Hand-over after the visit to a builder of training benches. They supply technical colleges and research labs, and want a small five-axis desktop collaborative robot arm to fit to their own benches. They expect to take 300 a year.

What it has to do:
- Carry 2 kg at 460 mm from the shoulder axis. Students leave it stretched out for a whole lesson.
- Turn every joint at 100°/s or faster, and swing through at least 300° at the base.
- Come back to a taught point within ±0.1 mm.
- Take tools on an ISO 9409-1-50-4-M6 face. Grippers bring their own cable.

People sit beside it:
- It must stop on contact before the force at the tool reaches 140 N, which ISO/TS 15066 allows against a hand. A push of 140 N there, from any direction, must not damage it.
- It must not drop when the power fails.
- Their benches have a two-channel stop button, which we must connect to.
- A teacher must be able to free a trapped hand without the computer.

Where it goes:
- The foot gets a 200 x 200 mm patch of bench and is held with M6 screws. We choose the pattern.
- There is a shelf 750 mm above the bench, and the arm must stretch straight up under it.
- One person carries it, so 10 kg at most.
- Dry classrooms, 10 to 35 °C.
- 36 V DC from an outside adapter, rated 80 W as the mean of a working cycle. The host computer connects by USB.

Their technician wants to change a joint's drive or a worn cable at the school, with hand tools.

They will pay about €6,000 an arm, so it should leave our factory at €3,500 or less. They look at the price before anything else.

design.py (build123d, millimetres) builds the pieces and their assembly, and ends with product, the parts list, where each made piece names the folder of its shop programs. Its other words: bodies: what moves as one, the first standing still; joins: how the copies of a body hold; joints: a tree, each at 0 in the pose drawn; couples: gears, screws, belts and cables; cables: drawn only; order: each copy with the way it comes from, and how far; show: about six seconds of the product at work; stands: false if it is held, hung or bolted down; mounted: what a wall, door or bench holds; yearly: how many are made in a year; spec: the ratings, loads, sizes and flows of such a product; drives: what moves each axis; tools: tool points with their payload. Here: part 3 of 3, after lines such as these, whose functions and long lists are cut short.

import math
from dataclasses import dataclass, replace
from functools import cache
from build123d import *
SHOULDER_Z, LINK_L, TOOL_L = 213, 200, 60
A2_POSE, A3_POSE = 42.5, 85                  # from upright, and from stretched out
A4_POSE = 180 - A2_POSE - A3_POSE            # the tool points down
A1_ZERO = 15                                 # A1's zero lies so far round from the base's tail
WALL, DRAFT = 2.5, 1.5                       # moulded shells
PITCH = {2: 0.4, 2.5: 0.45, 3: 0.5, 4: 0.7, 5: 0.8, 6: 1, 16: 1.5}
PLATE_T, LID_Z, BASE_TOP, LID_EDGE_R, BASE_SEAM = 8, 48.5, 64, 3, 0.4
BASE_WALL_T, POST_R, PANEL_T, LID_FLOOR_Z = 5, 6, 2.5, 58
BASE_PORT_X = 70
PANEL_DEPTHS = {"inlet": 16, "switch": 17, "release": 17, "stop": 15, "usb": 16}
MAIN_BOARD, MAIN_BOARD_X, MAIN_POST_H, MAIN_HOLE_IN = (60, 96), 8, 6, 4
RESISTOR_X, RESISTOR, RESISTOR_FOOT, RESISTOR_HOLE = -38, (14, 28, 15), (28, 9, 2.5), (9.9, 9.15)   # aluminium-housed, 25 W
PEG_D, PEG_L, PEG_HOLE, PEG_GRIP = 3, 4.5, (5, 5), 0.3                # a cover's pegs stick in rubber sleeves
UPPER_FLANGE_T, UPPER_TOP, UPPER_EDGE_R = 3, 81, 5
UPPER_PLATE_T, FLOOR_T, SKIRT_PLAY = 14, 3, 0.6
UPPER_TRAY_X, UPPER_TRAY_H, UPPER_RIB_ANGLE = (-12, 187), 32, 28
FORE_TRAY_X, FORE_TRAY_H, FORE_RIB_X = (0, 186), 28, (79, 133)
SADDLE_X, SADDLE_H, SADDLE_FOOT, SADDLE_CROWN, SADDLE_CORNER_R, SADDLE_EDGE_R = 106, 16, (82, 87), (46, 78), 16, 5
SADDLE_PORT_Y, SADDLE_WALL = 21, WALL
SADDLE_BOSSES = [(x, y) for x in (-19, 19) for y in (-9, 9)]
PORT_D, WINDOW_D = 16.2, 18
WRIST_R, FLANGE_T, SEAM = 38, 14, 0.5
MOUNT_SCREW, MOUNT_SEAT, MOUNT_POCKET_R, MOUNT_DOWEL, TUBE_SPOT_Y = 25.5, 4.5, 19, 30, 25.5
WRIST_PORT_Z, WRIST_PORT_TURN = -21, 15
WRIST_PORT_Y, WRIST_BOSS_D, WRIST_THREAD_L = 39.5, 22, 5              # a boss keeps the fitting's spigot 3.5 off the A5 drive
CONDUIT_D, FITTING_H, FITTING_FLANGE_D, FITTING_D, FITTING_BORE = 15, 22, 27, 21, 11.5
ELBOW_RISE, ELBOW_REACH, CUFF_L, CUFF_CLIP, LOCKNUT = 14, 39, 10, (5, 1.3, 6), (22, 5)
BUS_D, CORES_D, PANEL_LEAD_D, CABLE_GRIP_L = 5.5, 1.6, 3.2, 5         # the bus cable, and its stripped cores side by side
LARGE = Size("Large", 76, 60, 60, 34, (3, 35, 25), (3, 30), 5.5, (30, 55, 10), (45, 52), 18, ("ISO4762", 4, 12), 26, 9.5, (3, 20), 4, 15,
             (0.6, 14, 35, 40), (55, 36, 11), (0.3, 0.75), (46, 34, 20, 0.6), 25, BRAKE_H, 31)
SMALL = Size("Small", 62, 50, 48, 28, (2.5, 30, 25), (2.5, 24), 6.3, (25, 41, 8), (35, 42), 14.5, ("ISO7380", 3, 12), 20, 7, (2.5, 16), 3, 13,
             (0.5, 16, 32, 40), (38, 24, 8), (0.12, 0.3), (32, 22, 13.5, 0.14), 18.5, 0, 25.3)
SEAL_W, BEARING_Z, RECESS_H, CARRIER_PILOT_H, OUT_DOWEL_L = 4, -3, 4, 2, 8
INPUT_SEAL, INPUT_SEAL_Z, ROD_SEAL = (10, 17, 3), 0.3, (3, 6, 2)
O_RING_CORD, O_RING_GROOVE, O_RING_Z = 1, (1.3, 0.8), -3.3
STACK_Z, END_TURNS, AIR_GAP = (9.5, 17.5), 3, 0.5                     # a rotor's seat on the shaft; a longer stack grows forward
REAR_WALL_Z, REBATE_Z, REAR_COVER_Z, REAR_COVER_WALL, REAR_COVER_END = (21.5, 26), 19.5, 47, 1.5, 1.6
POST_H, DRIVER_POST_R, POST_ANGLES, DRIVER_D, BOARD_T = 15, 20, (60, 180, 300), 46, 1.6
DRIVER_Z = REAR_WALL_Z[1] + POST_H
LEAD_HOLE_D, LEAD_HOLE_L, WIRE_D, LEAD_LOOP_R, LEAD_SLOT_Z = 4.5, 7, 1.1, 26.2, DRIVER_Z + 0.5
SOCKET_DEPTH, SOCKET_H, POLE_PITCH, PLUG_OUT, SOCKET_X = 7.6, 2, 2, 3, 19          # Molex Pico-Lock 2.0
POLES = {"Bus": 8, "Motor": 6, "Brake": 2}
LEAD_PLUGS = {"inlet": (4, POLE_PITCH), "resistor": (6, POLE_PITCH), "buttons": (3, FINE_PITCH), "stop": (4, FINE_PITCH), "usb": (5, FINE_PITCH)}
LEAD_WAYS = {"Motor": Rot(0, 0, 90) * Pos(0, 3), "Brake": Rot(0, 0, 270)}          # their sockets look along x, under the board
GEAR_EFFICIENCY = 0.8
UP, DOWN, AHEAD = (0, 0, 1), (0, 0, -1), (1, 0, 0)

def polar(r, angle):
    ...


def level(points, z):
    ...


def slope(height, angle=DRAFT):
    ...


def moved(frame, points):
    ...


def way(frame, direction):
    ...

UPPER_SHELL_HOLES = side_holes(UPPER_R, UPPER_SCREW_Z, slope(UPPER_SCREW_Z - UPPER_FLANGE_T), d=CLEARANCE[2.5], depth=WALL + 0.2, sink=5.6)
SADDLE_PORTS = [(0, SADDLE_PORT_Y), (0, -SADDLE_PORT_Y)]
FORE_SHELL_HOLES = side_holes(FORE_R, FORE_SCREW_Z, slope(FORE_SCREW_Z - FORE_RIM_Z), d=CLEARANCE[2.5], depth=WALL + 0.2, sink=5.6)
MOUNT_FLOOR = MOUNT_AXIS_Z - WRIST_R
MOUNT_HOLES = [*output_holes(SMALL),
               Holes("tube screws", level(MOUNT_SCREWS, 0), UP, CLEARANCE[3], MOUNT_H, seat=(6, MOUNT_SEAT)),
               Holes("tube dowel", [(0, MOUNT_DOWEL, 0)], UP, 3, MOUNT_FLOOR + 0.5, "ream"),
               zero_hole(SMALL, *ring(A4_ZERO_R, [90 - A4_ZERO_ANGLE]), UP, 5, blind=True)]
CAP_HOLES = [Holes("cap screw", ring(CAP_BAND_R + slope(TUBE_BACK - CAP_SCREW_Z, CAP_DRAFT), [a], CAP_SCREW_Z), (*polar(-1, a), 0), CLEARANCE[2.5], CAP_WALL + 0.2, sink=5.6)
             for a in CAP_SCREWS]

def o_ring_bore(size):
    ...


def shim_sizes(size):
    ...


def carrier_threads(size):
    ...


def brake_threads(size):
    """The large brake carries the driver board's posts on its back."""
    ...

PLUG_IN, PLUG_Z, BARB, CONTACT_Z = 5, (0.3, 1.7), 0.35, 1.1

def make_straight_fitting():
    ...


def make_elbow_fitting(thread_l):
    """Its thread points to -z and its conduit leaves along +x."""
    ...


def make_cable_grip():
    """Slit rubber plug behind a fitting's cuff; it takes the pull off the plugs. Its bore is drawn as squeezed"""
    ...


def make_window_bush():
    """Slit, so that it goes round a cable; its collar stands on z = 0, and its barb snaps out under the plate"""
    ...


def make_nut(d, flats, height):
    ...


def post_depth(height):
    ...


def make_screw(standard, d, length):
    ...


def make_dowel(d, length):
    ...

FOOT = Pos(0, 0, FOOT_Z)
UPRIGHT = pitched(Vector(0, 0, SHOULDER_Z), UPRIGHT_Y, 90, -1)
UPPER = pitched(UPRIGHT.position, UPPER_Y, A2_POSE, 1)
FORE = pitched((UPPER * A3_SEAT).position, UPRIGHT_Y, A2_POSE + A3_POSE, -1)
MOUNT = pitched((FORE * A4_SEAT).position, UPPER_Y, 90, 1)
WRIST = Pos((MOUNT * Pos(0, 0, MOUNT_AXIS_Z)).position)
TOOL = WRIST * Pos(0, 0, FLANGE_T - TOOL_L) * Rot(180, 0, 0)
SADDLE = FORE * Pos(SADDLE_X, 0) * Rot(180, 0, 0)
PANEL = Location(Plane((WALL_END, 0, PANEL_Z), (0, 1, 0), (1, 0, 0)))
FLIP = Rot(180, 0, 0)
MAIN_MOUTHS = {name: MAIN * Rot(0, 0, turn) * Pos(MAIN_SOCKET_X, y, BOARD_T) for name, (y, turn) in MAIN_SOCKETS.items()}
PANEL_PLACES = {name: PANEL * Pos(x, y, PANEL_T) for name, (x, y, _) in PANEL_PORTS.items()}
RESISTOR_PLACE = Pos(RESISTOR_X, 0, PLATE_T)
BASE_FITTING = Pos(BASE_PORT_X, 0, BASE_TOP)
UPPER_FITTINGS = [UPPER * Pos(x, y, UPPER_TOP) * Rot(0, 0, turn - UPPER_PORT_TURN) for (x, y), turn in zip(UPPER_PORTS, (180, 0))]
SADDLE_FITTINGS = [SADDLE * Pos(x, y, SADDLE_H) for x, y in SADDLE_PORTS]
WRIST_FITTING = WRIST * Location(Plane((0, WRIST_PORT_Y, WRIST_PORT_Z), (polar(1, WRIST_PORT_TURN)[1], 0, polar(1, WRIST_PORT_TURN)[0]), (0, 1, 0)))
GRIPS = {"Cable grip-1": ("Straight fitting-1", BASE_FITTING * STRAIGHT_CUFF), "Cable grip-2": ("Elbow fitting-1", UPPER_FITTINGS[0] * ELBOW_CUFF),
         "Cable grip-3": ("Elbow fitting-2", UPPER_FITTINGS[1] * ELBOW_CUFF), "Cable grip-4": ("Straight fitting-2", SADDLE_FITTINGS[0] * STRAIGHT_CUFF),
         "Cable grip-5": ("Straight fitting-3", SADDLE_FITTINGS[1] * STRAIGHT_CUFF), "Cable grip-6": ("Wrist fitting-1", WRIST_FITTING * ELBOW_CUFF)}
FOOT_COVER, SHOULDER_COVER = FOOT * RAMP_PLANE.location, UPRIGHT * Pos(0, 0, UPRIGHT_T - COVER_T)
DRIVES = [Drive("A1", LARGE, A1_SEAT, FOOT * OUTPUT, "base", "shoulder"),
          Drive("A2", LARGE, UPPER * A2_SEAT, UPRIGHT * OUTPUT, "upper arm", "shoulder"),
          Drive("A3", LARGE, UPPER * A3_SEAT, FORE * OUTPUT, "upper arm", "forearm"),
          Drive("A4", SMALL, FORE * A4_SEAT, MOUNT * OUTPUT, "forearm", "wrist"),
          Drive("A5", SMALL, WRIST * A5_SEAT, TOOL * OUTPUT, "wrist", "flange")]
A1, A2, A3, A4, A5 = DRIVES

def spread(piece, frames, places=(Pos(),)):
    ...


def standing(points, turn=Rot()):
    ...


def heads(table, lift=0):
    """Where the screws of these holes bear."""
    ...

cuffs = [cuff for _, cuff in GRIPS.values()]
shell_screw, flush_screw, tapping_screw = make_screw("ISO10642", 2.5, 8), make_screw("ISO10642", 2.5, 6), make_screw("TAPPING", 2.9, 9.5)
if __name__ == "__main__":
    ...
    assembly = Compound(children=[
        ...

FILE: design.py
        *spread(shell_screw, [FORE], heads(FORE_SHELL_HOLES)),  # Forearm shell screw
        *spread(tapping_screw, [SADDLE], standing(level(SADDLE_BOSSES, -FLOOR_T), FLIP)),  # Saddle screw
        *spread(make_window_bush(), [FORE * Pos(SADDLE_X, 0)], standing(level(SADDLE_PORTS, FLOOR_T))),  # Window bush
        *spread(make_screw("ISO4762", 3, 25), [MOUNT], heads(MOUNT_HOLES[2:3])),  # Wrist screw
        MOUNT * Pos(0, MOUNT_DOWEL, MOUNT_FLOOR - 6) * make_dowel(3, 10),  # Wrist dowel-1
        *spread(flush_screw, [WRIST], heads(CAP_HOLES)),  # Wrist cap screw
        *spread(make_straight_fitting(), [BASE_FITTING, *SADDLE_FITTINGS]),  # Straight fitting
        *spread(make_elbow_fitting(8), UPPER_FITTINGS),  # Elbow fitting
        WRIST_FITTING * make_elbow_fitting(WRIST_THREAD_L),  # Wrist fitting-1
        *spread(make_nut(16, *LOCKNUT), [*(f * Pos(0, 0, -WALL) for f in UPPER_FITTINGS), *(f * Pos(0, 0, -SADDLE_WALL) for f in SADDLE_FITTINGS)], [FLIP]),  # Locknut
        *spread(make_cable_grip(), cuffs),  # Cable grip
    ])


# ================================================================ the product
def many(piece, *numbers):
    return [f"{piece}-{n}" for n in (numbers if len(numbers) > 1 else range(1, numbers[0] + 1))]


def thread(male, d, start, end, pitch=None):
    return {"male": male, "d": d, "pitch": pitch or PITCH[d], "from": list(start), "to": list(end)}


def axial(male, d, z0, z1, pitch=None):
    return thread(male, d, (0, 0, z0), (0, 0, z1), pitch)


def tapped(table):
    return [thread(False, h.d, p, Vector(p) + Vector(h.along) * h.depth) for h in table if h.kind == "tap" for p in h.points]


def made(name, material, finish, **more):
    return {name: {"folder": name.lower().replace(" ", "_"), "material": material, "finish": finish, **more}}


def bought(name, material, finish, grams, *threads):
    return {"bought": name, "material": material, "finish": finish, "grams": grams, **({"threads": list(threads)} if threads else {})}


def standard(name, d, length):
    return {"bought": f"{name} {'M' if name not in ('ISO2338', 'TAPPING') else ''}{d}x{length}"}


ALUMINIUM, STRONG_ALUMINIUM, STAINLESS = "aluminium 6061-T6", "aluminium 7075-T6", "stainless steel 303"
SILVER, WHITE, WHITE_PAINT, BLACK, BLACK_PAINT = "aluminium", "#f4f4f4 plastic", "#f4f4f4 paint", "#26262a plastic", "#1c1c1e paint"


def drive_pieces(size, grams):
    n, (rated, peak) = size.name, size.torque
    roller = "crossed roller bearing {} x {} x {}".format(*size.bearing)
    reducer = f"planetary and cycloidal reducer, {size.case_d} mm, {size.ratio}:1"
    motor = f"frameless brushless motor, size {size.stator[0]} x {size.stator[2]}, 36 V, {rated} N m rated, {peak} N m peak"
    brake, post = f"spring-applied holding brake, {size.brake[0]} mm, {size.brake[3]} N m, 36 V 4 W", POST_H - size.post_z
    return {**made(f"{n} gear housing", STRONG_ALUMINIUM, SILVER), **made(f"{n} output flange", STRONG_ALUMINIUM, SILVER),
            **made(f"{n} bearing shield", ALUMINIUM, SILVER), **made(f"{n} motor housing", ALUMINIUM, SILVER), **made(f"{n} rear cover", ALUMINIUM, BLACK_PAINT),
            f"{n} lip seal": bought("radial lip seal {} x {} x 4, NBR".format(*size.seal), "rubber NBR", "black rubber", grams["seal"]),
            f"{n} shield O-ring": {"bought": f"ORING {o_ring_bore(size)}x{O_RING_CORD}", "material": "rubber NBR", "finish": "black rubber"},
            f"{n} roller bearing inner ring": bought(roller, "bearing steel 100Cr6", "steel", grams["inner"]),
            f"{n} roller bearing outer ring": bought(roller, "bearing steel 100Cr6", "steel", grams["outer"]),
            f"{n} reducer case": bought(reducer, STRONG_ALUMINIUM, "blackened steel", grams["case"]),
            f"{n} reducer carrier": bought(reducer, "alloy steel 42CrMo4", "steel", grams["carrier"], *tapped([carrier_threads(size)])),
            f"{n} reducer pinion": bought(reducer, "case-hardening steel 16MnCr5", "steel", 2),
            f"{n} stator": bought(motor, "electrical steel M270-35A", "copper", grams["stator"]),
            f"{n} rotor": bought(motor, "steel C45", "nickel", grams["rotor"]),
            f"{n} brake body": bought(brake, "steel C45", "zinc steel", grams["brake"], *tapped(brake_threads(size))),
            f"{n} brake disc": bought(brake, "steel C45", "blackened steel", grams["disc"]),
            f"{n} bearing shim": bought("shim ring {} x {}, picked from 0.1 to 0.3 thick".format(*shim_sizes(size)), "steel DC01", "steel", grams["shim"]),
            f"{n} driver post": bought(f"hexagon spacer M2 x {post}, male and female", "brass C360", "brass", grams["post"], axial(True, 2, 0, -3), axial(False, 2, post, post - post_depth(post))),
            f"{n} mounting screw": standard("ISO4762", *size.bolt[:2]), f"{n} tie screw": standard("ISO4762", *size.bolt[::2]),
            f"{n} carrier screw": standard("ISO4762", *size.carrier_bolt), f"{n} output screw": standard(*size.out_screw),
            f"{n} case dowel": standard("ISO2338", *size.dowel), f"{n} output dowel": standard("ISO2338", size.dowel[0], OUT_DOWEL_L)}


def connector(socket, plug, poles, pitch=POLE_PITCH, *, amps):
    grams = round(0.0375 * pitch * poles, 2)
    return {socket: bought(f"Molex Pico-Lock {pitch:.1f} header, {poles} poles, {amps} A", "PA6", "#e8e0c8 plastic", grams),
            plug: bought(f"Molex Pico-Lock {pitch:.1f} keyed plug, {poles} poles, {amps} A", "PA6", BLACK, grams)}


LEAD_PIECES = {"inlet": ("Socket", "Plug"), "resistor": ("Resistor lead socket", "Resistor lead plug"), "buttons": ("Panel lead socket", "Panel lead plug"),
               "stop": ("Stop lead socket", "Stop lead plug"), "usb": ("Host lead socket", "Host lead plug")}
LEAD_AMPS = {"inlet": 5.5, "resistor": 5, "buttons": 3, "stop": 3, "usb": 3}
PIECES = {
    **made("Base plate", ALUMINIUM, SILVER), **made("Base wall", ALUMINIUM, WHITE_PAINT), **made("Base lid", ALUMINIUM, WHITE_PAINT),
    **made("Tail panel", "aluminium 5052-H32", SILVER), **made("Column sleeve", ALUMINIUM, SILVER), **made("Column collar", ALUMINIUM, WHITE_PAINT),
    **made("Shoulder foot", ALUMINIUM, SILVER), **made("Foot cover", "ABS", WHITE), **made("Shoulder upright", ALUMINIUM, SILVER),
    **made("Shoulder cover", "ABS", "#e6e6e6 plastic"), **made("Upper arm plate", ALUMINIUM, WHITE_PAINT), **made("Upper arm shell", "ABS", WHITE),
    **made("Cable bridge", "ABS", WHITE), **made("Elbow ring", ALUMINIUM, SILVER), **made("Forearm plate", ALUMINIUM, WHITE_PAINT),
    **made("Forearm shell", "ABS", WHITE), **made("Forearm saddle", "ABS", WHITE), **made("Wrist mount", ALUMINIUM, SILVER),
    **made("Wrist tube", ALUMINIUM, SILVER), **made("Wrist cap", "ABS", WHITE), **made("Tool flange", ALUMINIUM, SILVER),
    **made("Interface board", "FR4", "green plastic"), **made("Driver board", "FR4", "black plastic"),
    **made("Rotor shaft", STAINLESS, "stainless steel"), **made("Encoder rod", STAINLESS, "stainless steel"),
    **drive_pieces(LARGE, dict(seal=3, inner=42, outer=78, case=105, carrier=150, stator=90, rotor=45, brake=98, disc=8, shim=0.8, post=0.3)),

    **drive_pieces(SMALL, dict(seal=2, inner=17, outer=28, case=60, carrier=80, stator=42, rotor=14, brake=44, disc=4, shim=0.6, post=1.1)),
    "Ball bearing inner ring": {"bought": "BEARING 6800"}, "Ball bearing outer ring": {"bought": "BEARING 6800"},
    "Wave washer": {**bought("bearing preload wave washer 15.8 x 18.6, free height 1.5", "spring steel", "blackened steel", 0.2), "flexible": True},
    "Input seal": bought("radial lip seal {} x {} x {}, NBR".format(*INPUT_SEAL), "rubber NBR", "black rubber", 0.6),
    "Rod seal": bought("radial lip seal {} x {} x {}, NBR".format(*ROD_SEAL), "rubber NBR", "black rubber", 0.05),
    "Motor encoder ring": bought("encoder ring magnet 7 x 20 x 2, five pole pairs on its face", "ferrite", "dark grey plastic", 2.5),
    "Output encoder magnet": bought("diametric ring magnet 2 x 4 x 2", "neodymium", "nickel", 0.15),
    "Interface post": bought("hexagon spacer M3 x 6, male and female", "brass C360", "brass", 1.3, axial(True, 3, 0, -4), axial(False, 3, MAIN_POST_H, MAIN_POST_H - post_depth(MAIN_POST_H))),
    **connector("Bus socket", "Bus plug", POLES["Bus"], amps=4.5), **connector("Motor socket", "Motor plug", POLES["Motor"], amps=5),
    **connector("Brake socket", "Brake plug", POLES["Brake"], amps=6.5),
    **{name: piece for lead, pair in LEAD_PIECES.items() for name, piece in connector(*pair, *LEAD_PLUGS[lead], amps=LEAD_AMPS[lead]).items()},
    "Braking resistor": bought("aluminium-housed braking resistor, 8.2 ohm 25 W, with thermostat and lead", ALUMINIUM, "brass", 15),
    "Power inlet": bought("GX16 locking panel socket, 4 poles in two pairs, 36 V 10 A", "zinc", "nickel", 12, axial(True, 16, 0, -8, 1)),
    "Power switch": bought("latching push switch, 12 mm, 36 V 5 A", "brass C360", "nickel", 8, axial(True, 12, 0, -8, 0.75)),
    "Brake release button": bought("momentary push switch, 12 mm, sunk button, 36 V 2 A", "brass C360", "nickel", 8, axial(True, 12, 0, -8, 0.75)),
    "Stop socket": bought("GX12 panel socket, 4 poles, for a two-channel stop button", "zinc", "nickel", 7, axial(True, 12, 0, -8, 0.75)),
    "USB socket": bought("USB-C panel socket, M16 x 1", "PA6", BLACK, 6, axial(True, 16, 0, -8, 1)),
    "Inlet nut": bought("brass panel nut M16 x 1", "brass C360", "nickel", 2.8, axial(False, 16, 0, 3, 1)),
    "Panel nut": bought("panel nut M12 x 0.75", "brass C360", "nickel", 1.2, axial(False, 12, 0, 2.5, 0.75)),
    "USB nut": bought("panel nut M16 x 1", "PA6", BLACK, 0.4, axial(False, 16, 0, 3, 1)),
    "Straight fitting": bought("straight conduit fitting, 15 mm, M16 x 1.5", "PA6", BLACK, 7, axial(True, 16, 0, -8)),
    "Elbow fitting": bought("swivel elbow conduit fitting, 15 mm, M16 x 1.5", "PA6", BLACK, 12, axial(True, 16, 0, -8)),
    "Wrist fitting": bought("swivel elbow conduit fitting, 15 mm, short M16 x 1.5", "PA6", BLACK, 12, axial(True, 16, 0, -WRIST_THREAD_L)),
    "Locknut": bought("gland locknut M16 x 1.5", "PA6", BLACK, 1.3, axial(False, 16, 0, LOCKNUT[1])),
    "Lead bush": bought(f"insulating cable bush for a {LEAD_HOLE_D} mm hole", "PA6", BLACK, 0.05),
    "Window bush": {**bought(f"open snap-in cable bush for an {WINDOW_D} mm hole", "PA6", BLACK, 0.4), "flexible": True},
    "Cable grip": bought(f"slit cable grommet for an M16 fitting, cable {BUS_D} mm", "rubber NBR", "black rubber", 0.5),
    "Peg sleeve": bought(f"rubber peg socket for a {PEG_HOLE[0]} mm hole and a {PEG_D} mm peg", "rubber NBR", "black rubber", 0.1),
    "Brake screw": standard("ISO4762", 2, 12), "Rear cover screw": standard("ISO4762", 2, 6),
    "Bench screw": bought("button head bench screw M6, its length to suit the bench", "stainless steel 304", "chrome", 3),
    "Base screw": standard("ISO4762", 4, 50), "Base dowel": standard("ISO2338", 4, 8),
    "Column screw": standard("ISO4762", 4, 50), "Column dowel": standard("ISO2338", 3, 8), "Interface screw": standard("ISO7380", 3, 6),
    "Resistor screw": standard("ISO4762", 3, 8),
    "Panel screw": standard("ISO10642", 2.5, 6), "Upright screw": standard("ISO4762", 5, 25), "Upright dowel": standard("ISO2338", 4, 10),
    "Upper shell screw": standard("ISO10642", 2.5, 8), "Forearm shell screw": standard("ISO10642", 2.5, 8), "Wrist cap screw": standard("ISO10642", 2.5, 6),
    "Bridge screw": standard("TAPPING", 2.9, 9.5), "Saddle screw": standard("TAPPING", 2.9, 9.5),
    "Wrist screw": standard("ISO4762", 3, 25), "Wrist dowel": standard("ISO2338", 3, 10)}

MAIN_BUS = 2 * len(DRIVES) + 1
MAIN_CONNECTORS = {lead: (f"{socket}-1", f"{plug}-1") for lead, (socket, plug) in LEAD_PIECES.items()} | {"bus": (f"Bus socket-{MAIN_BUS}", f"Bus plug-{MAIN_BUS}")}
DRIVE_CONNECTORS = {"Bus": 2, "Motor": 1, "Brake": 1}
BODIES = {
    "base": ["Base plate-1"],
    "shoulder": ["Shoulder foot-1", "Foot cover-1", "Shoulder upright-1", "Shoulder cover-1", *many("Upright screw", 4), *many("Upright dowel", 2), *many("Peg sleeve", 6)],
    "upper arm": ["Upper arm plate-1", "Upper arm shell-1", "Cable bridge-1", "Elbow ring-1", *many("Upper shell screw", 4), *many("Bridge screw", 4),
                  *many("Elbow fitting", 2), *many("Locknut", 2), *many("Cable grip", 2, 3)],
    "forearm": ["Forearm plate-1", "Forearm shell-1", "Forearm saddle-1", *many("Forearm shell screw", 4), *many("Saddle screw", 4),
                *many("Straight fitting", 2, 3), *many("Locknut", 3, 4), *many("Window bush", 2), *many("Cable grip", 4, 5)],
    "wrist": ["Wrist mount-1", "Wrist tube-1", "Wrist cap-1", "Wrist fitting-1", "Wrist dowel-1", *many("Wrist screw", 4), *many("Wrist cap screw", 2), "Cable grip-6"],
    "flange": ["Tool flange-1"]}
# Screws in metal go in with medium threadlocker, which also seals the output flanges' holes; it is not listed as a join
# The screws through the two shells and the wrist cap go in dry, with a nylon patch, since threadlocker cracks ABS; they are drawn plain
# The face between gear housing and reducer takes flange sealant; it is not listed as a join
# Dowels are m6 in H7 holes, with retaining compound in the piece named; they are listed as pressed and drawn at nominal size
# The same compound takes up the play round each reducer's two drive pins; it is not listed as a join
JOINS = [["Elbow ring-1", *A3.names("rear cover"), "glue"], *([grip, fitting, "press"] for grip, (fitting, _) in GRIPS.items()),
         *([sleeve, piece, "press"] for sleeve, piece in zip(many("Peg sleeve", 6), ["Shoulder foot-1"] * 3 + ["Shoulder upright-1"] * 3)),
         *([cover, sleeve, "press"] for sleeve, cover in zip(many("Peg sleeve", 6), ["Foot cover-1"] * 3 + ["Shoulder cover-1"] * 3)),
         *([pin, piece, "press"] for pin, piece in zip(many("Base dowel", 4), ["Base plate-1"] * 2 + ["Base wall-1"] * 2)),
         *([pin, "Column sleeve-1", "press"] for pin in many("Column dowel", 2)), *([pin, "Shoulder foot-1", "press"] for pin in many("Upright dowel", 2)),
         ["Wrist dowel-1", "Wrist mount-1", "press"], *([bush, "Forearm plate-1", "snap"] for bush in many("Window bush", 2)),
         *(join for socket, plug in MAIN_CONNECTORS.values() for join in ([socket, "Interface board-1", "solder"], [plug, socket, "snap"]))]

AXES = [("base", "shoulder", UP, 165, A1_ZERO, 180), ("shoulder", "upper arm", (0, 1, 0), 90, -A2_POSE, 120), ("upper arm", "forearm", (0, 1, 0), 110, -A3_POSE, 120),
        ("forearm", "wrist", (0, 1, 0), 110, -A4_POSE, 120), ("wrist", "flange", DOWN, 170, 0, 180)]
JOINTS, COUPLES, MOTORS = [], [], []
for drive, (on, moves, axis, travel, zero, speed) in zip(DRIVES, AXES):
    part, rotor, size = drive.names, f"{drive.name} rotor", drive.size
    BODIES[drive.rides] += [copy for piece, each in (
        ("gear housing", 1), ("bearing shield", 1), ("motor housing", 1), ("rear cover", 1), ("lip seal", 1), ("roller bearing outer ring", 1), ("reducer case", 1),
        ("stator", 1), ("mounting screw", 6), ("tie screw", 2), ("case dowel", 1), ("Ball bearing outer ring", 2), ("Wave washer", 1), ("Lead bush", 1), ("driver post", 3),
        ("bearing shim", 1), ("Driver board", 1), ("Rear cover screw", 3), ("brake body", 1), ("Brake screw", 3), ("Input seal", 1), ("shield O-ring", 1),
        *((f"{kind} {half}", each) for kind, each in DRIVE_CONNECTORS.items() for half in ("socket", "plug")))
        for copy in part(piece, each)]
    BODIES[drive.turns] += [copy for piece, each in (
        ("output flange", 1), ("roller bearing inner ring", 1), ("reducer carrier", 1), ("carrier screw", 4), ("output screw", 6), ("output dowel", 1),
        ("Encoder rod", 1), ("Output encoder magnet", 1)) for copy in part(piece, each)]
    BODIES[rotor] = [*part("Rotor shaft"), *part("rotor"), *part("reducer pinion"), *part("Ball bearing inner ring", 2), *part("Motor encoder ring"), *part("brake disc"), *part("Rod seal")]
    JOINS += [[*part(a), *part(b), how] for a, b, how in (
        ("lip seal", "gear housing", "press"), ("case dowel", "gear housing", "press"), ("output dowel", "output flange", "press"), ("stator", "motor housing", "glue"),
        ("rotor", "Rotor shaft", "glue"), ("reducer pinion", "Rotor shaft", "glue"), ("Motor encoder ring", "Rotor shaft", "glue"),
        ("Encoder rod", "reducer carrier", "glue"), ("Output encoder magnet", "Encoder rod", "glue"), ("Lead bush", "motor housing", "glue"),
        ("Input seal", "bearing shield", "press"), ("Rod seal", "Rotor shaft", "press"))]
    JOINS += [[inner, *part("Rotor shaft"), "press"] for inner in part("Ball bearing inner ring", 2)]
    for kind, each in DRIVE_CONNECTORS.items():
        for socket, plug in zip(part(f"{kind} socket", each), part(f"{kind} plug", each)):
            JOINS += [[socket, *part("Driver board"), "solder"], [plug, socket, "snap"]]
    JOINTS += [{"name": drive.name, "type": "hinge", "on": on, "moves": moves, "at": list((drive.seat * Pos(0, 0, BEARING_Z)).position), "axis": axis, "range": [zero - travel, zero + travel]},
               {"name": rotor, "type": "hinge", "on": drive.rides, "moves": rotor, "at": list(drive.motor.position), "axis": axis}]
    COUPLES += [{"follows": rotor, "drive": drive.name, "ratio": size.ratio if drive.rides == on else -size.ratio,
                 "between": [*part("reducer pinion"), *part("reducer carrier")], "unit": True}]
    rated, peak = (math.floor(torque * size.ratio * GEAR_EFFICIENCY * 10) / 10 for torque in size.torque)
    MOTORS += [{"joint": drive.name, "by": [*part("stator"), *part("rotor")], "rated": rated, "peak": peak, "speed": speed, "brake": True}]


# ---------------------------------------------------------------- order of assembly
def put(copies, frame=None, direction=UP, travel=80):
    step = {"put": [copies] if isinstance(copies, str) else list(copies)}
    return step if frame is None else {**step, "from": list(way(frame, direction)), "travel": travel}


def group(name, *steps):
    return {"group": name, "steps": list(steps)}


def driven_in(copies, frame, table):
    """One step for each screw, along its own hole."""
    return [put(copy, frame * place, UP, 20) for copy, place in zip(copies, heads(table))]


def drive_steps(drive):
    part, f, n = drive.names, drive.seat, drive.name
    front, rear = (lambda copies, travel=80: put(copies, f, DOWN, travel)), (lambda copies, travel=80: put(copies, f, UP, travel))
    balls = list(zip(part("Ball bearing inner ring", 2), part("Ball bearing outer ring", 2)))
    on_top, under = part("Bus socket", 2)
    return [
        group(f"{n} shaft", put(part("Rotor shaft")), front(part("rotor")), front(balls[0]), rear(balls[1]), front(part("Rod seal")), front(part("reducer pinion"))),
        group(f"{n} shield", put(part("bearing shield")), rear(part("Input seal")), front(part("shield O-ring"))),
        group(f"{n} motor", put(part("motor housing")), rear(part("Lead bush")), front(part("stator")), front(part("Wave washer")), front(f"@{n} shaft"), front(f"@{n} shield")),
        group(f"{n} board", put(part("Driver board")), rear(on_top, 10), front([under, *part("Motor socket"), *part("Brake socket")], 10)),
        group(f"{n} drive", put(part("gear housing")), front(part("lip seal")), rear(part("case dowel")),
              rear(part("roller bearing inner ring") + part("roller bearing outer ring")), front(part("output flange")), rear(part("bearing shim")),
              rear(part("reducer case") + part("reducer carrier")), front(part("carrier screw", 4)), front(part("output dowel")),
              rear(f"@{n} motor"), rear(part("tie screw", 2)), rear(part("brake body") + part("brake disc")), rear(part("Brake screw", 3)),
              rear(part("Motor encoder ring")), rear(part("Encoder rod")), rear(part("Output encoder magnet")), rear(part("driver post", 3)), rear(f"@{n} board"),
              *(put(part(f"{kind} plug"), drive.mouths(kind)[0], AHEAD, 25) for kind in LEAD_WAYS), rear(part("rear cover")), rear(part("Rear cover screw", 3)))]


def plugged(drive):
    """Both bus plugs come down beside the drive and go in through the cover's notch, the lower one first."""
    return [{"put": [plug], "path": [list(way(drive.seat, move)) for move in ((reach, 0, 0), (0, 0, 30))]} for plug, reach in zip(drive.names("Bus plug", 2)[::-1], (9.5, 6))]


def mounted_on_link(drive):
    return [put(f"@{drive.name} drive", drive.seat, UP, 120), put(drive.names("mounting screw", 6), drive.seat, UP, 120)]


def gripped(*grips):
    return [put(grip, GRIPS[grip][1], UP, 20) for grip in grips]


WORLD = Pos()
# Each cable is drawn through its conduit beforehand, its plug endwise. The plugs on top of A2 and A3 are mated while the shell stands off on their slack.
ORDER = [
    *(step for drive in DRIVES for step in drive_steps(drive)),
    group("sleeve", put("Column sleeve-1"), put("Column dowel-1", WORLD, DOWN), put("Column dowel-2", WORLD)),
    group("wall", put("Base wall-1"), put(many("Base dowel", 3, 4), WORLD)),
    group("interface", put("Interface board-1"), put([socket for socket, _ in MAIN_CONNECTORS.values()], WORLD, UP, 10)),
    group("plate", put("Base plate-1"), put(many("Base dowel", 2), WORLD), put(many("Interface post", 4), WORLD), put("@interface", WORLD),
          put(many("Interface screw", 4), WORLD), put("Braking resistor-1", WORLD), put(many("Resistor screw", 2), WORLD),
          put(MAIN_CONNECTORS["resistor"][1], MAIN_MOUTHS["resistor"], AHEAD, 50)),
    group("panel", put("Tail panel-1"), put(["Power inlet-1", "Power switch-1", "Brake release button-1", "Stop socket-1", "USB socket-1"], PANEL),
          put(["Inlet nut-1", "USB nut-1", *many("Panel nut", 3)], PANEL, DOWN)),
    group("base", put("Column collar-1"), *mounted_on_link(A1), put("@sleeve", WORLD, DOWN), put("Base lid-1", WORLD, DOWN), put(many("Column screw", 6), WORLD, DOWN),
          put("Straight fitting-1", WORLD), *gripped("Cable grip-1"), *plugged(A1), put("@wall", WORLD, DOWN), put("@plate", WORLD, DOWN), put(many("Base screw", 6), WORLD, DOWN),
          put([plug for name, (_, plug) in MAIN_CONNECTORS.items() if name != "resistor"], WORLD, AHEAD), put("@panel", PANEL), put(many("Panel screw", 4), PANEL)),
    group("shoulder", put("Shoulder foot-1"), put(many("Upright dowel", 2), FOOT), put("Shoulder upright-1", FOOT), put(many("Upright screw", 4), FOOT, DOWN),
          put(many("Peg sleeve", 3), FOOT_COVER, UP, 30), put(many("Peg sleeve", 4, 5, 6), SHOULDER_COVER, UP, 30)),
    group("upper shell", put("Upper arm shell-1"), put(many("Elbow fitting", 2), UPPER), put(many("Locknut", 2), UPPER, DOWN, 100), *gripped(*many("Cable grip", 2, 3)),
          put("Cable bridge-1", UPPER), put(many("Bridge screw", 4), UPPER, DOWN, 100)),
    group("upper arm", put("Upper arm plate-1"), *mounted_on_link(A2), *mounted_on_link(A3), put("Elbow ring-1", UPPER), *plugged(A2), *plugged(A3),
          put("@upper shell", UPPER, UP, 100), *driven_in(many("Upper shell screw", 4), UPPER, UPPER_SHELL_HOLES)),
    group("saddle", put("Forearm saddle-1"), put(many("Straight fitting", 2, 3), SADDLE), put(many("Locknut", 3, 4), SADDLE, DOWN), *gripped(*many("Cable grip", 4, 5))),
    group("last drive", put("@A5 drive"), plugged(A5)[0]),
    group("wrist", put("Wrist tube-1"), put("@last drive", A5.seat, UP, 120), mounted_on_link(A5)[1], put("Wrist fitting-1", WRIST_FITTING), *gripped("Cable grip-6"),
          plugged(A5)[1], put("Wrist cap-1", WRIST),
          *driven_in(many("Wrist cap screw", 2), WRIST, CAP_HOLES), put("Tool flange-1", TOOL), put(A5.names("output screw", 6), TOOL)),
    group("forearm", put("Forearm plate-1"), put(many("Window bush", 2), FORE), *mounted_on_link(A4), put("@saddle", SADDLE), put(many("Saddle screw", 4), FORE),
          put("Wrist mount-1", MOUNT), put(A4.names("output screw", 6), MOUNT), put("Wrist dowel-1", MOUNT), put("@wrist", MOUNT), put(many("Wrist screw", 4), FORE, UP, 120),
          *plugged(A4)),
    put("@base"), put(many("Bench screw", 3), WORLD, UP, 30),
    put("@shoulder", FOOT), put(A1.names("output screw", 6), FOOT, UP, 120), put("Foot cover-1", FOOT_COVER, UP, 30),
    put("@upper arm", UPPER, UP, 120), put(A2.names("output screw", 6), UPRIGHT), put("Shoulder cover-1", UPRIGHT),
    put("@forearm", FORE, UP, 200), put(A3.names("output screw", 6), FORE), put("Forearm shell-1", FORE, UP, 100),
    *driven_in(many("Forearm shell screw", 4), FORE, FORE_SHELL_HOLES)]


# ---------------------------------------------------------------- conduits and wiring
def route(body, frame, *points):
    """Points of a cable on one body; a point may carry its direction."""
    return [[body, list(moved(frame, [p[:3]])[0]), *([list(way(frame, p[3]))] if len(p) > 3 else [])] for p in points]


def back(points):
    return [[body, p, *([-c for c in d] for d in direction)] for body, p, *direction in points[::-1]]


def laid(body, frame, r, *corners):
    """A run on one body: straights between the corners, joined by bends of radius r."""
    corners = [Vector(p) for p in corners]
    aheads = [(b - a).normalized() for a, b in zip(corners, corners[1:])]
    points = [(corners[0], aheads[0])]
    for corner, a, b in zip(corners[1:], aheads, aheads[1:]):
        reach = slope(r, a.get_angle(b) / 2)
        points += [(corner - a * reach, a), (corner + (b - a).normalized() * (math.hypot(r, reach) - r), (a + b).normalized()), (corner + b * reach, b)]
    return route(body, frame, *((*point, tuple(ahead)) for point, ahead in (*points, (corners[-1], aheads[-1]))))


def joined(*runs):
    """Runs that each begin where the last one ends."""
    return runs[0] + [point for run in runs[1:] for point in run[1:]]


def seen_from(frame, other, *points):
    return moved(frame.inverse() * other, points)


def off_plug(frame, mouth, reach, side=0):
    """The back of a plug, and the first corner of its lead."""
    return seen_from(frame, mouth, (PLUG_OUT, side, CONTACT_Z), (PLUG_OUT + reach, side, CONTACT_Z))


def down_elbow(frame, fitting, depth):
    """From an elbow's mouth down through its spigot; the cable keeps to the outside of the turn."""
    return seen_from(frame, fitting, (ELBOW_REACH, 0, ELBOW_RISE), (-2.5, 0, ELBOW_RISE), (-2.5, 0, -depth))


def straight_end(body, fitting):
    return route(body, fitting, (0, 0, FITTING_H - CUFF_L, UP), (0, 0, FITTING_H, UP))


def elbow_end(body, fitting):
    return route(body, fitting, (ELBOW_REACH - CUFF_L, 0, ELBOW_RISE, AHEAD), (ELBOW_REACH, 0, ELBOW_RISE, AHEAD))


LOOP_Z, BUS_BEND, CORES_BEND = UPPER_TOP + ELBOW_RISE, 3 * BUS_D, 5
# One long loop passes round the column and serves both A1 and A2. The other two bow out, with the slack for A3 and A4
LOOPS = [
    (straight_end("base", BASE_FITTING),
     route("base", WORLD, (77, 2, 108), (94, 8, 134), (114, 18, 150), (132, 31, 151), (143, 47, 133), (133, 64, 104), (112, 77, 81), (86, 84, 65), (45, 88, 57),
           (0, 87, 62), (-29, 82, 88)) + route("upper arm", WORLD, (-36, 70, 132), (-20, 52, 186)),
     elbow_end("upper arm", UPPER_FITTINGS[0])),
    (elbow_end("upper arm", UPPER_FITTINGS[1]),
     route("upper arm", UPPER, (131, -2, LOOP_Z + 1), (166, 1, LOOP_Z + 19))
     + route("forearm", FORE, (20, -12, -139), (55, -4, -145), (87, -9, -130), (105, -19, -96)),
     straight_end("forearm", SADDLE_FITTINGS[0])),
    (straight_end("forearm", SADDLE_FITTINGS[1]),
     route("forearm", FORE, (106, 22, -68), (111, 26, -103), (130, 33, -132), (159, 38, -138), (182, 38, -121)),
     elbow_end("wrist", WRIST_FITTING))]
CONDUITS = [start + middle + back(end) for start, middle, end in LOOPS]
OUTSIDE = [conduit[1:-1] for conduit in CONDUITS]


def inside(body, frame, jacket, mouth, reach, *cores):
    """One end of a bus cable: its jacket along these corners, and then its stripped cores along theirs to a plug"""
    return laid(body, frame, BUS_BEND, *jacket), laid(body, frame, CORES_BEND, jacket[-1], *cores, *off_plug(frame, mouth, reach)[::-1])


def bus_cable(first, between, second):
    """Its jacket, and its cores from plug to plug."""
    jacket = joined(back(first[0]), between, second[0])
    return jacket, joined(back(first[1]), jacket, second[1])


def in_forearm(side, fitting, mouth, reach):
    """From the saddle through its window, over the rib and up into the cap."""
    (cuff,), y, z = seen_from(FORE, fitting, (0, 0, FITTING_H)), side * SADDLE_PORT_Y, FORE_TRAY_H + 9
    return inside("forearm", FORE, [cuff, (SADDLE_X, y, z), (150, y / 2, z)], mouth, reach, (LINK_L - SOCKET_X - PLUG_OUT - reach, side * 5, z))


TOP, UNDER = ({d.name: d.mouths("Bus")[k] for d in DRIVES} for k in (0, 1))
LOW_RUN, HIGH_RUN, BASE_RUN = UPPER_TRAY_H + 6, UPPER_TOP - 9, 43       # heights of the service loops
# The loops let the base plate drop by 120 mm and the upper arm's shell rise by 160 mm with all plugs mated.
BUS = [
    bus_cable(inside("base", WORLD, [(0, 9, BASE_RUN), (48, 9, BASE_RUN), (48, 9, 26)], MAIN_MOUTHS["bus"], 6, (48, 9, 21)), [],
              inside("base", WORLD, [(0, 9, BASE_RUN), (-35, 9, BASE_RUN), (-35, -26, BASE_RUN), (16, -26, BASE_RUN)], TOP["A1"], 7, (29, -26, BASE_RUN), (29, 0, BASE_RUN))),
    bus_cable(inside("base", WORLD, [(BASE_PORT_X, 0, BASE_TOP + FITTING_H), (BASE_PORT_X, 0, 32), (36, 0, 32), (36, 0, 50)], UNDER["A1"], 14), OUTSIDE[0],
              inside("upper arm", UPPER, [*down_elbow(UPPER, UPPER_FITTINGS[0], UPPER_TOP - LOW_RUN), (140, -28, LOW_RUN), (140, -6, 67), (44, -6, 67)], TOP["A2"], 6, (37, -6, 67))),
    bus_cable(inside("upper arm", UPPER, [(100, 0, 52), (49, 0, 52), (42, 0, 59)], UNDER["A2"], 8), [],
              inside("upper arm", UPPER, [(100, 0, 52), (151, 0, 52), (158, 0, 59)], UNDER["A3"], 8)),
    bus_cable(inside("upper arm", UPPER, [*down_elbow(UPPER, UPPER_FITTINGS[1], UPPER_TOP - LOW_RUN), (82, 18, LOW_RUN), (82, 18, HIGH_RUN), (116, 18, HIGH_RUN), (116, 18, LOW_RUN),
                                          (150, 18, LOW_RUN), (150, 18, 60)], TOP["A3"], 8, (150, 18, 73)), OUTSIDE[1],
              in_forearm(-1, SADDLE_FITTINGS[0], TOP["A4"], 10)),
    # In the wrist the jacket ends in the elbow; the cores go down its spigot, under its rim and along the wire groove.
    bus_cable(in_forearm(1, SADDLE_FITTINGS[1], UNDER["A4"], 6), OUTSIDE[2],
              inside("wrist", WRIST, seen_from(WRIST, WRIST_FITTING, (ELBOW_REACH, 0, ELBOW_RISE), (10, 0, ELBOW_RISE)), TOP["A5"], 10.8,
                     (0, WRIST_PORT_Y + ELBOW_RISE, WRIST_PORT_Z), (0, 32.8, WRIST_PORT_Z)))]


def panel_lead(name, socket, side, aside):
    """Once round in a loop, so that the panel stands off by 60 mm while its plugs are mated"""
    (start, corner), (end,) = off_plug(WORLD, MAIN_MOUTHS[socket], 24, side), moved(PANEL_PLACES[name], [(0, 0, -PANEL_DEPTHS[name])])
    top = min(end[2] + 21, LID_FLOOR_Z - 3)
    return laid("base", WORLD, 3 * PANEL_LEAD_D, start, corner, (corner[0], end[1] + aside, top), (corner[0] - 21, end[1] + aside, top), (corner[0] - 21, *end[1:]), end)


PANEL_LEADS = [panel_lead("inlet", "inlet", 0, 6), panel_lead("switch", "buttons", -1.6, -12), panel_lead("release", "buttons", 1.6, 5),
               panel_lead("stop", "stop", 0, 7), panel_lead("usb", "usb", 0, -6)]
RESISTOR_LEAD = laid("base", WORLD, 3 * PANEL_LEAD_D, *off_plug(WORLD, MAIN_MOUTHS["resistor"], 14), *moved(RESISTOR_PLACE, [(0, -RESISTOR[1] / 2, RESISTOR[2] / 2)]))


def drive_lead(drive, kind, pole, *corners):
    """From these corners up and then inward, into a pole of the plug that hangs under the board."""
    y, z = POLE_PITCH * (pole - (POLES[kind] - 1) / 2), DRIVER_Z - CONTACT_Z
    return laid(drive.rides, drive.motor * LEAD_WAYS[kind], 3 * WIRE_D, *corners, (LEAD_LOOP_R, y, z - 8), (LEAD_LOOP_R, y, z), (SOCKET_X + PLUG_OUT, y, z))


def motor_lead(drive, pole, angle):
    """Out of the winding and through the bush, where six lie in a ring: two for each phase."""
    (x, y), wall = polar(WIRE_D, angle), REAR_WALL_Z[1]
    x += drive.size.lead_r
    return drive_lead(drive, "Motor", pole, (x - 3, y, STACK_Z[1] + END_TURNS / 2), (x, y, wall - LEAD_HOLE_L + 1), (x, y, wall + 2.6))


MOTOR_LEADS = [motor_lead(d, pole, angle) for d in DRIVES for pole, angle in enumerate((240, 300, 0, 180, 60, 120))]
BRAKE_LEADS = [drive_lead(d, "Brake", pole, (d.size.brake[0] / 2 - 0.5, POLE_PITCH * (pole - 0.5), REAR_WALL_Z[1] + 5)) for d in DRIVES for pole in (0, 1)]


def cables(runs, d, finish):
    return [{"d": d, "finish": finish, "through": through} for through in runs]


TOOL_POINT = list((TOOL * Pos(0, 0, FLANGE_T)).position)
product = {
    "name": "Five-axis desktop collaborative robot arm",
    "yearly": 300,
    "pieces": PIECES,
    "bodies": BODIES,
    "joins": JOINS,
    "joints": JOINTS,
    "couples": COUPLES,
    "drives": MOTORS,
    "tools": [{"on": "Tool flange-1", "at": TOOL_POINT, "payload_kg": 2}],
    # Rails
    #   36 V input: outside adapter, 280 W (7.8 A), of which a working cycle takes the rated 80 W on average; locking inlet, 8 A fuse, and a transistor
    #     that blocks a reversed or fed-back current.
    #   36 V motor bus: from the input through the power contacts of two force-guided relays in series and a 10 ohm precharge resistor, which a transistor
    #     then bridges while RUN is live. Two 0.5 mm2 cores and two 4.5 A poles each way, from drive to drive. The controller plans all moves within 7.5 A (270 W): enough for
    #     any one axis at peak torque and 80 % of its speed, or all five at rated torque and 75 %.
    #     From 39 V a comparator switches the braking resistor on the base plate across the bus (8.2 ohms, 185 W in pulses), by the resistor's lead.
    #   36 V control: from the input through a 1.5 A fuse and the power switch; it feeds the relay coils, RUN, RELEASE and the 3.3 V converter (0.1 A).
    #   36 V RUN: through a second contact of each relay and a 0.14 mm2 core of the bus cable. It alone feeds the brakes in work, and lets each driver's
    #     controller, gate drive and 3.3 V converter (0.1 A) have the bus. Without it the brakes close and no motor makes torque, whatever the bus does.
    #   36 V RELEASE: while the sunk button on the tail is held, a second such core lifts all brakes with the drives dead. As long as RUN is off, it also
    #     turns on the three lower MOSFETs of each driver, which short its motor's windings, so that the arm sinks slowly or is moved by hand.
    # Loads and inputs
    #   Motors A1 to A3 (3 A rated, 7.5 A peak) and A4, A5 (1.5 A, 3.8 A): three MOSFET half bridges on their own driver board, by the motor plug.
    #   Brakes A1 to A5 (0.11 A to lift, then pulsed at half): a low-side switch and a diode on their driver board, by the brake plug.
    #   Encoders: two chips under each driver board read the motor's ring and the output's magnet; shunts and a thermistor sense current and heat.
    #   Stop button (outside), by the stop socket's lead: one contact lies in the plus of the first relay's coil and one in the minus of the second's, so a
    #     short between them blows the control fuse. Each relay holds itself; they close again only on the host's command, and only if the mirror
    #     contacts show that both had opened. The controller and the braking resistor's thermostat can drop the first relay too.
    #   Host: USB socket's lead to the interface board's controller. CAN, a twisted 0.14 mm2 pair with a quartz clock at every node, ends in 120 ohms there
    #     and in the free plug of A5.
    "cables": [*cables(CONDUITS, CONDUIT_D, "#303032 plastic"), *cables((jacket for jacket, _ in BUS), BUS_D, "orange rubber"), *cables((cores for _, cores in BUS), CORES_D, "red rubber"),
               *cables([*PANEL_LEADS, RESISTOR_LEAD], PANEL_LEAD_D, "grey rubber"), *cables(MOTOR_LEADS, WIRE_D, "yellow rubber"), *cables(BRAKE_LEADS, WIRE_D, "blue rubber")],
    "order": ORDER,
    "show": [{"move": {"A2": 12, "A3": 6, "A4": -18}, "seconds": 1},
             {"move": {"A2": -25, "A3": 0, "A4": 25}, "seconds": 1},
             {"move": {"A1": 60, "A2": -15, "A3": -25, "A4": 40, "A5": -90}, "seconds": 1.2},
             {"move": {"A2": 18, "A3": -22, "A4": 4}, "seconds": 1},
             {"move": {"A5": 100}, "seconds": 1.2},
             {"move": {"A1": 0, "A2": 0, "A3": 0, "A4": 0, "A5": 0}, "seconds": 1.4}],
    "stands": False,
    "mounted": ["Base plate-1", *many("Bench screw", 3)],
    "spec": {"grams": 8000, "volts": 36, "watts": 80, "mates": [["Tool flange-1", "PCD 50"]],
             "loads": [{"on": "Tool flange-1", "newtons": 140, "way": list(DOWN), "at": TOOL_POINT}]},
}
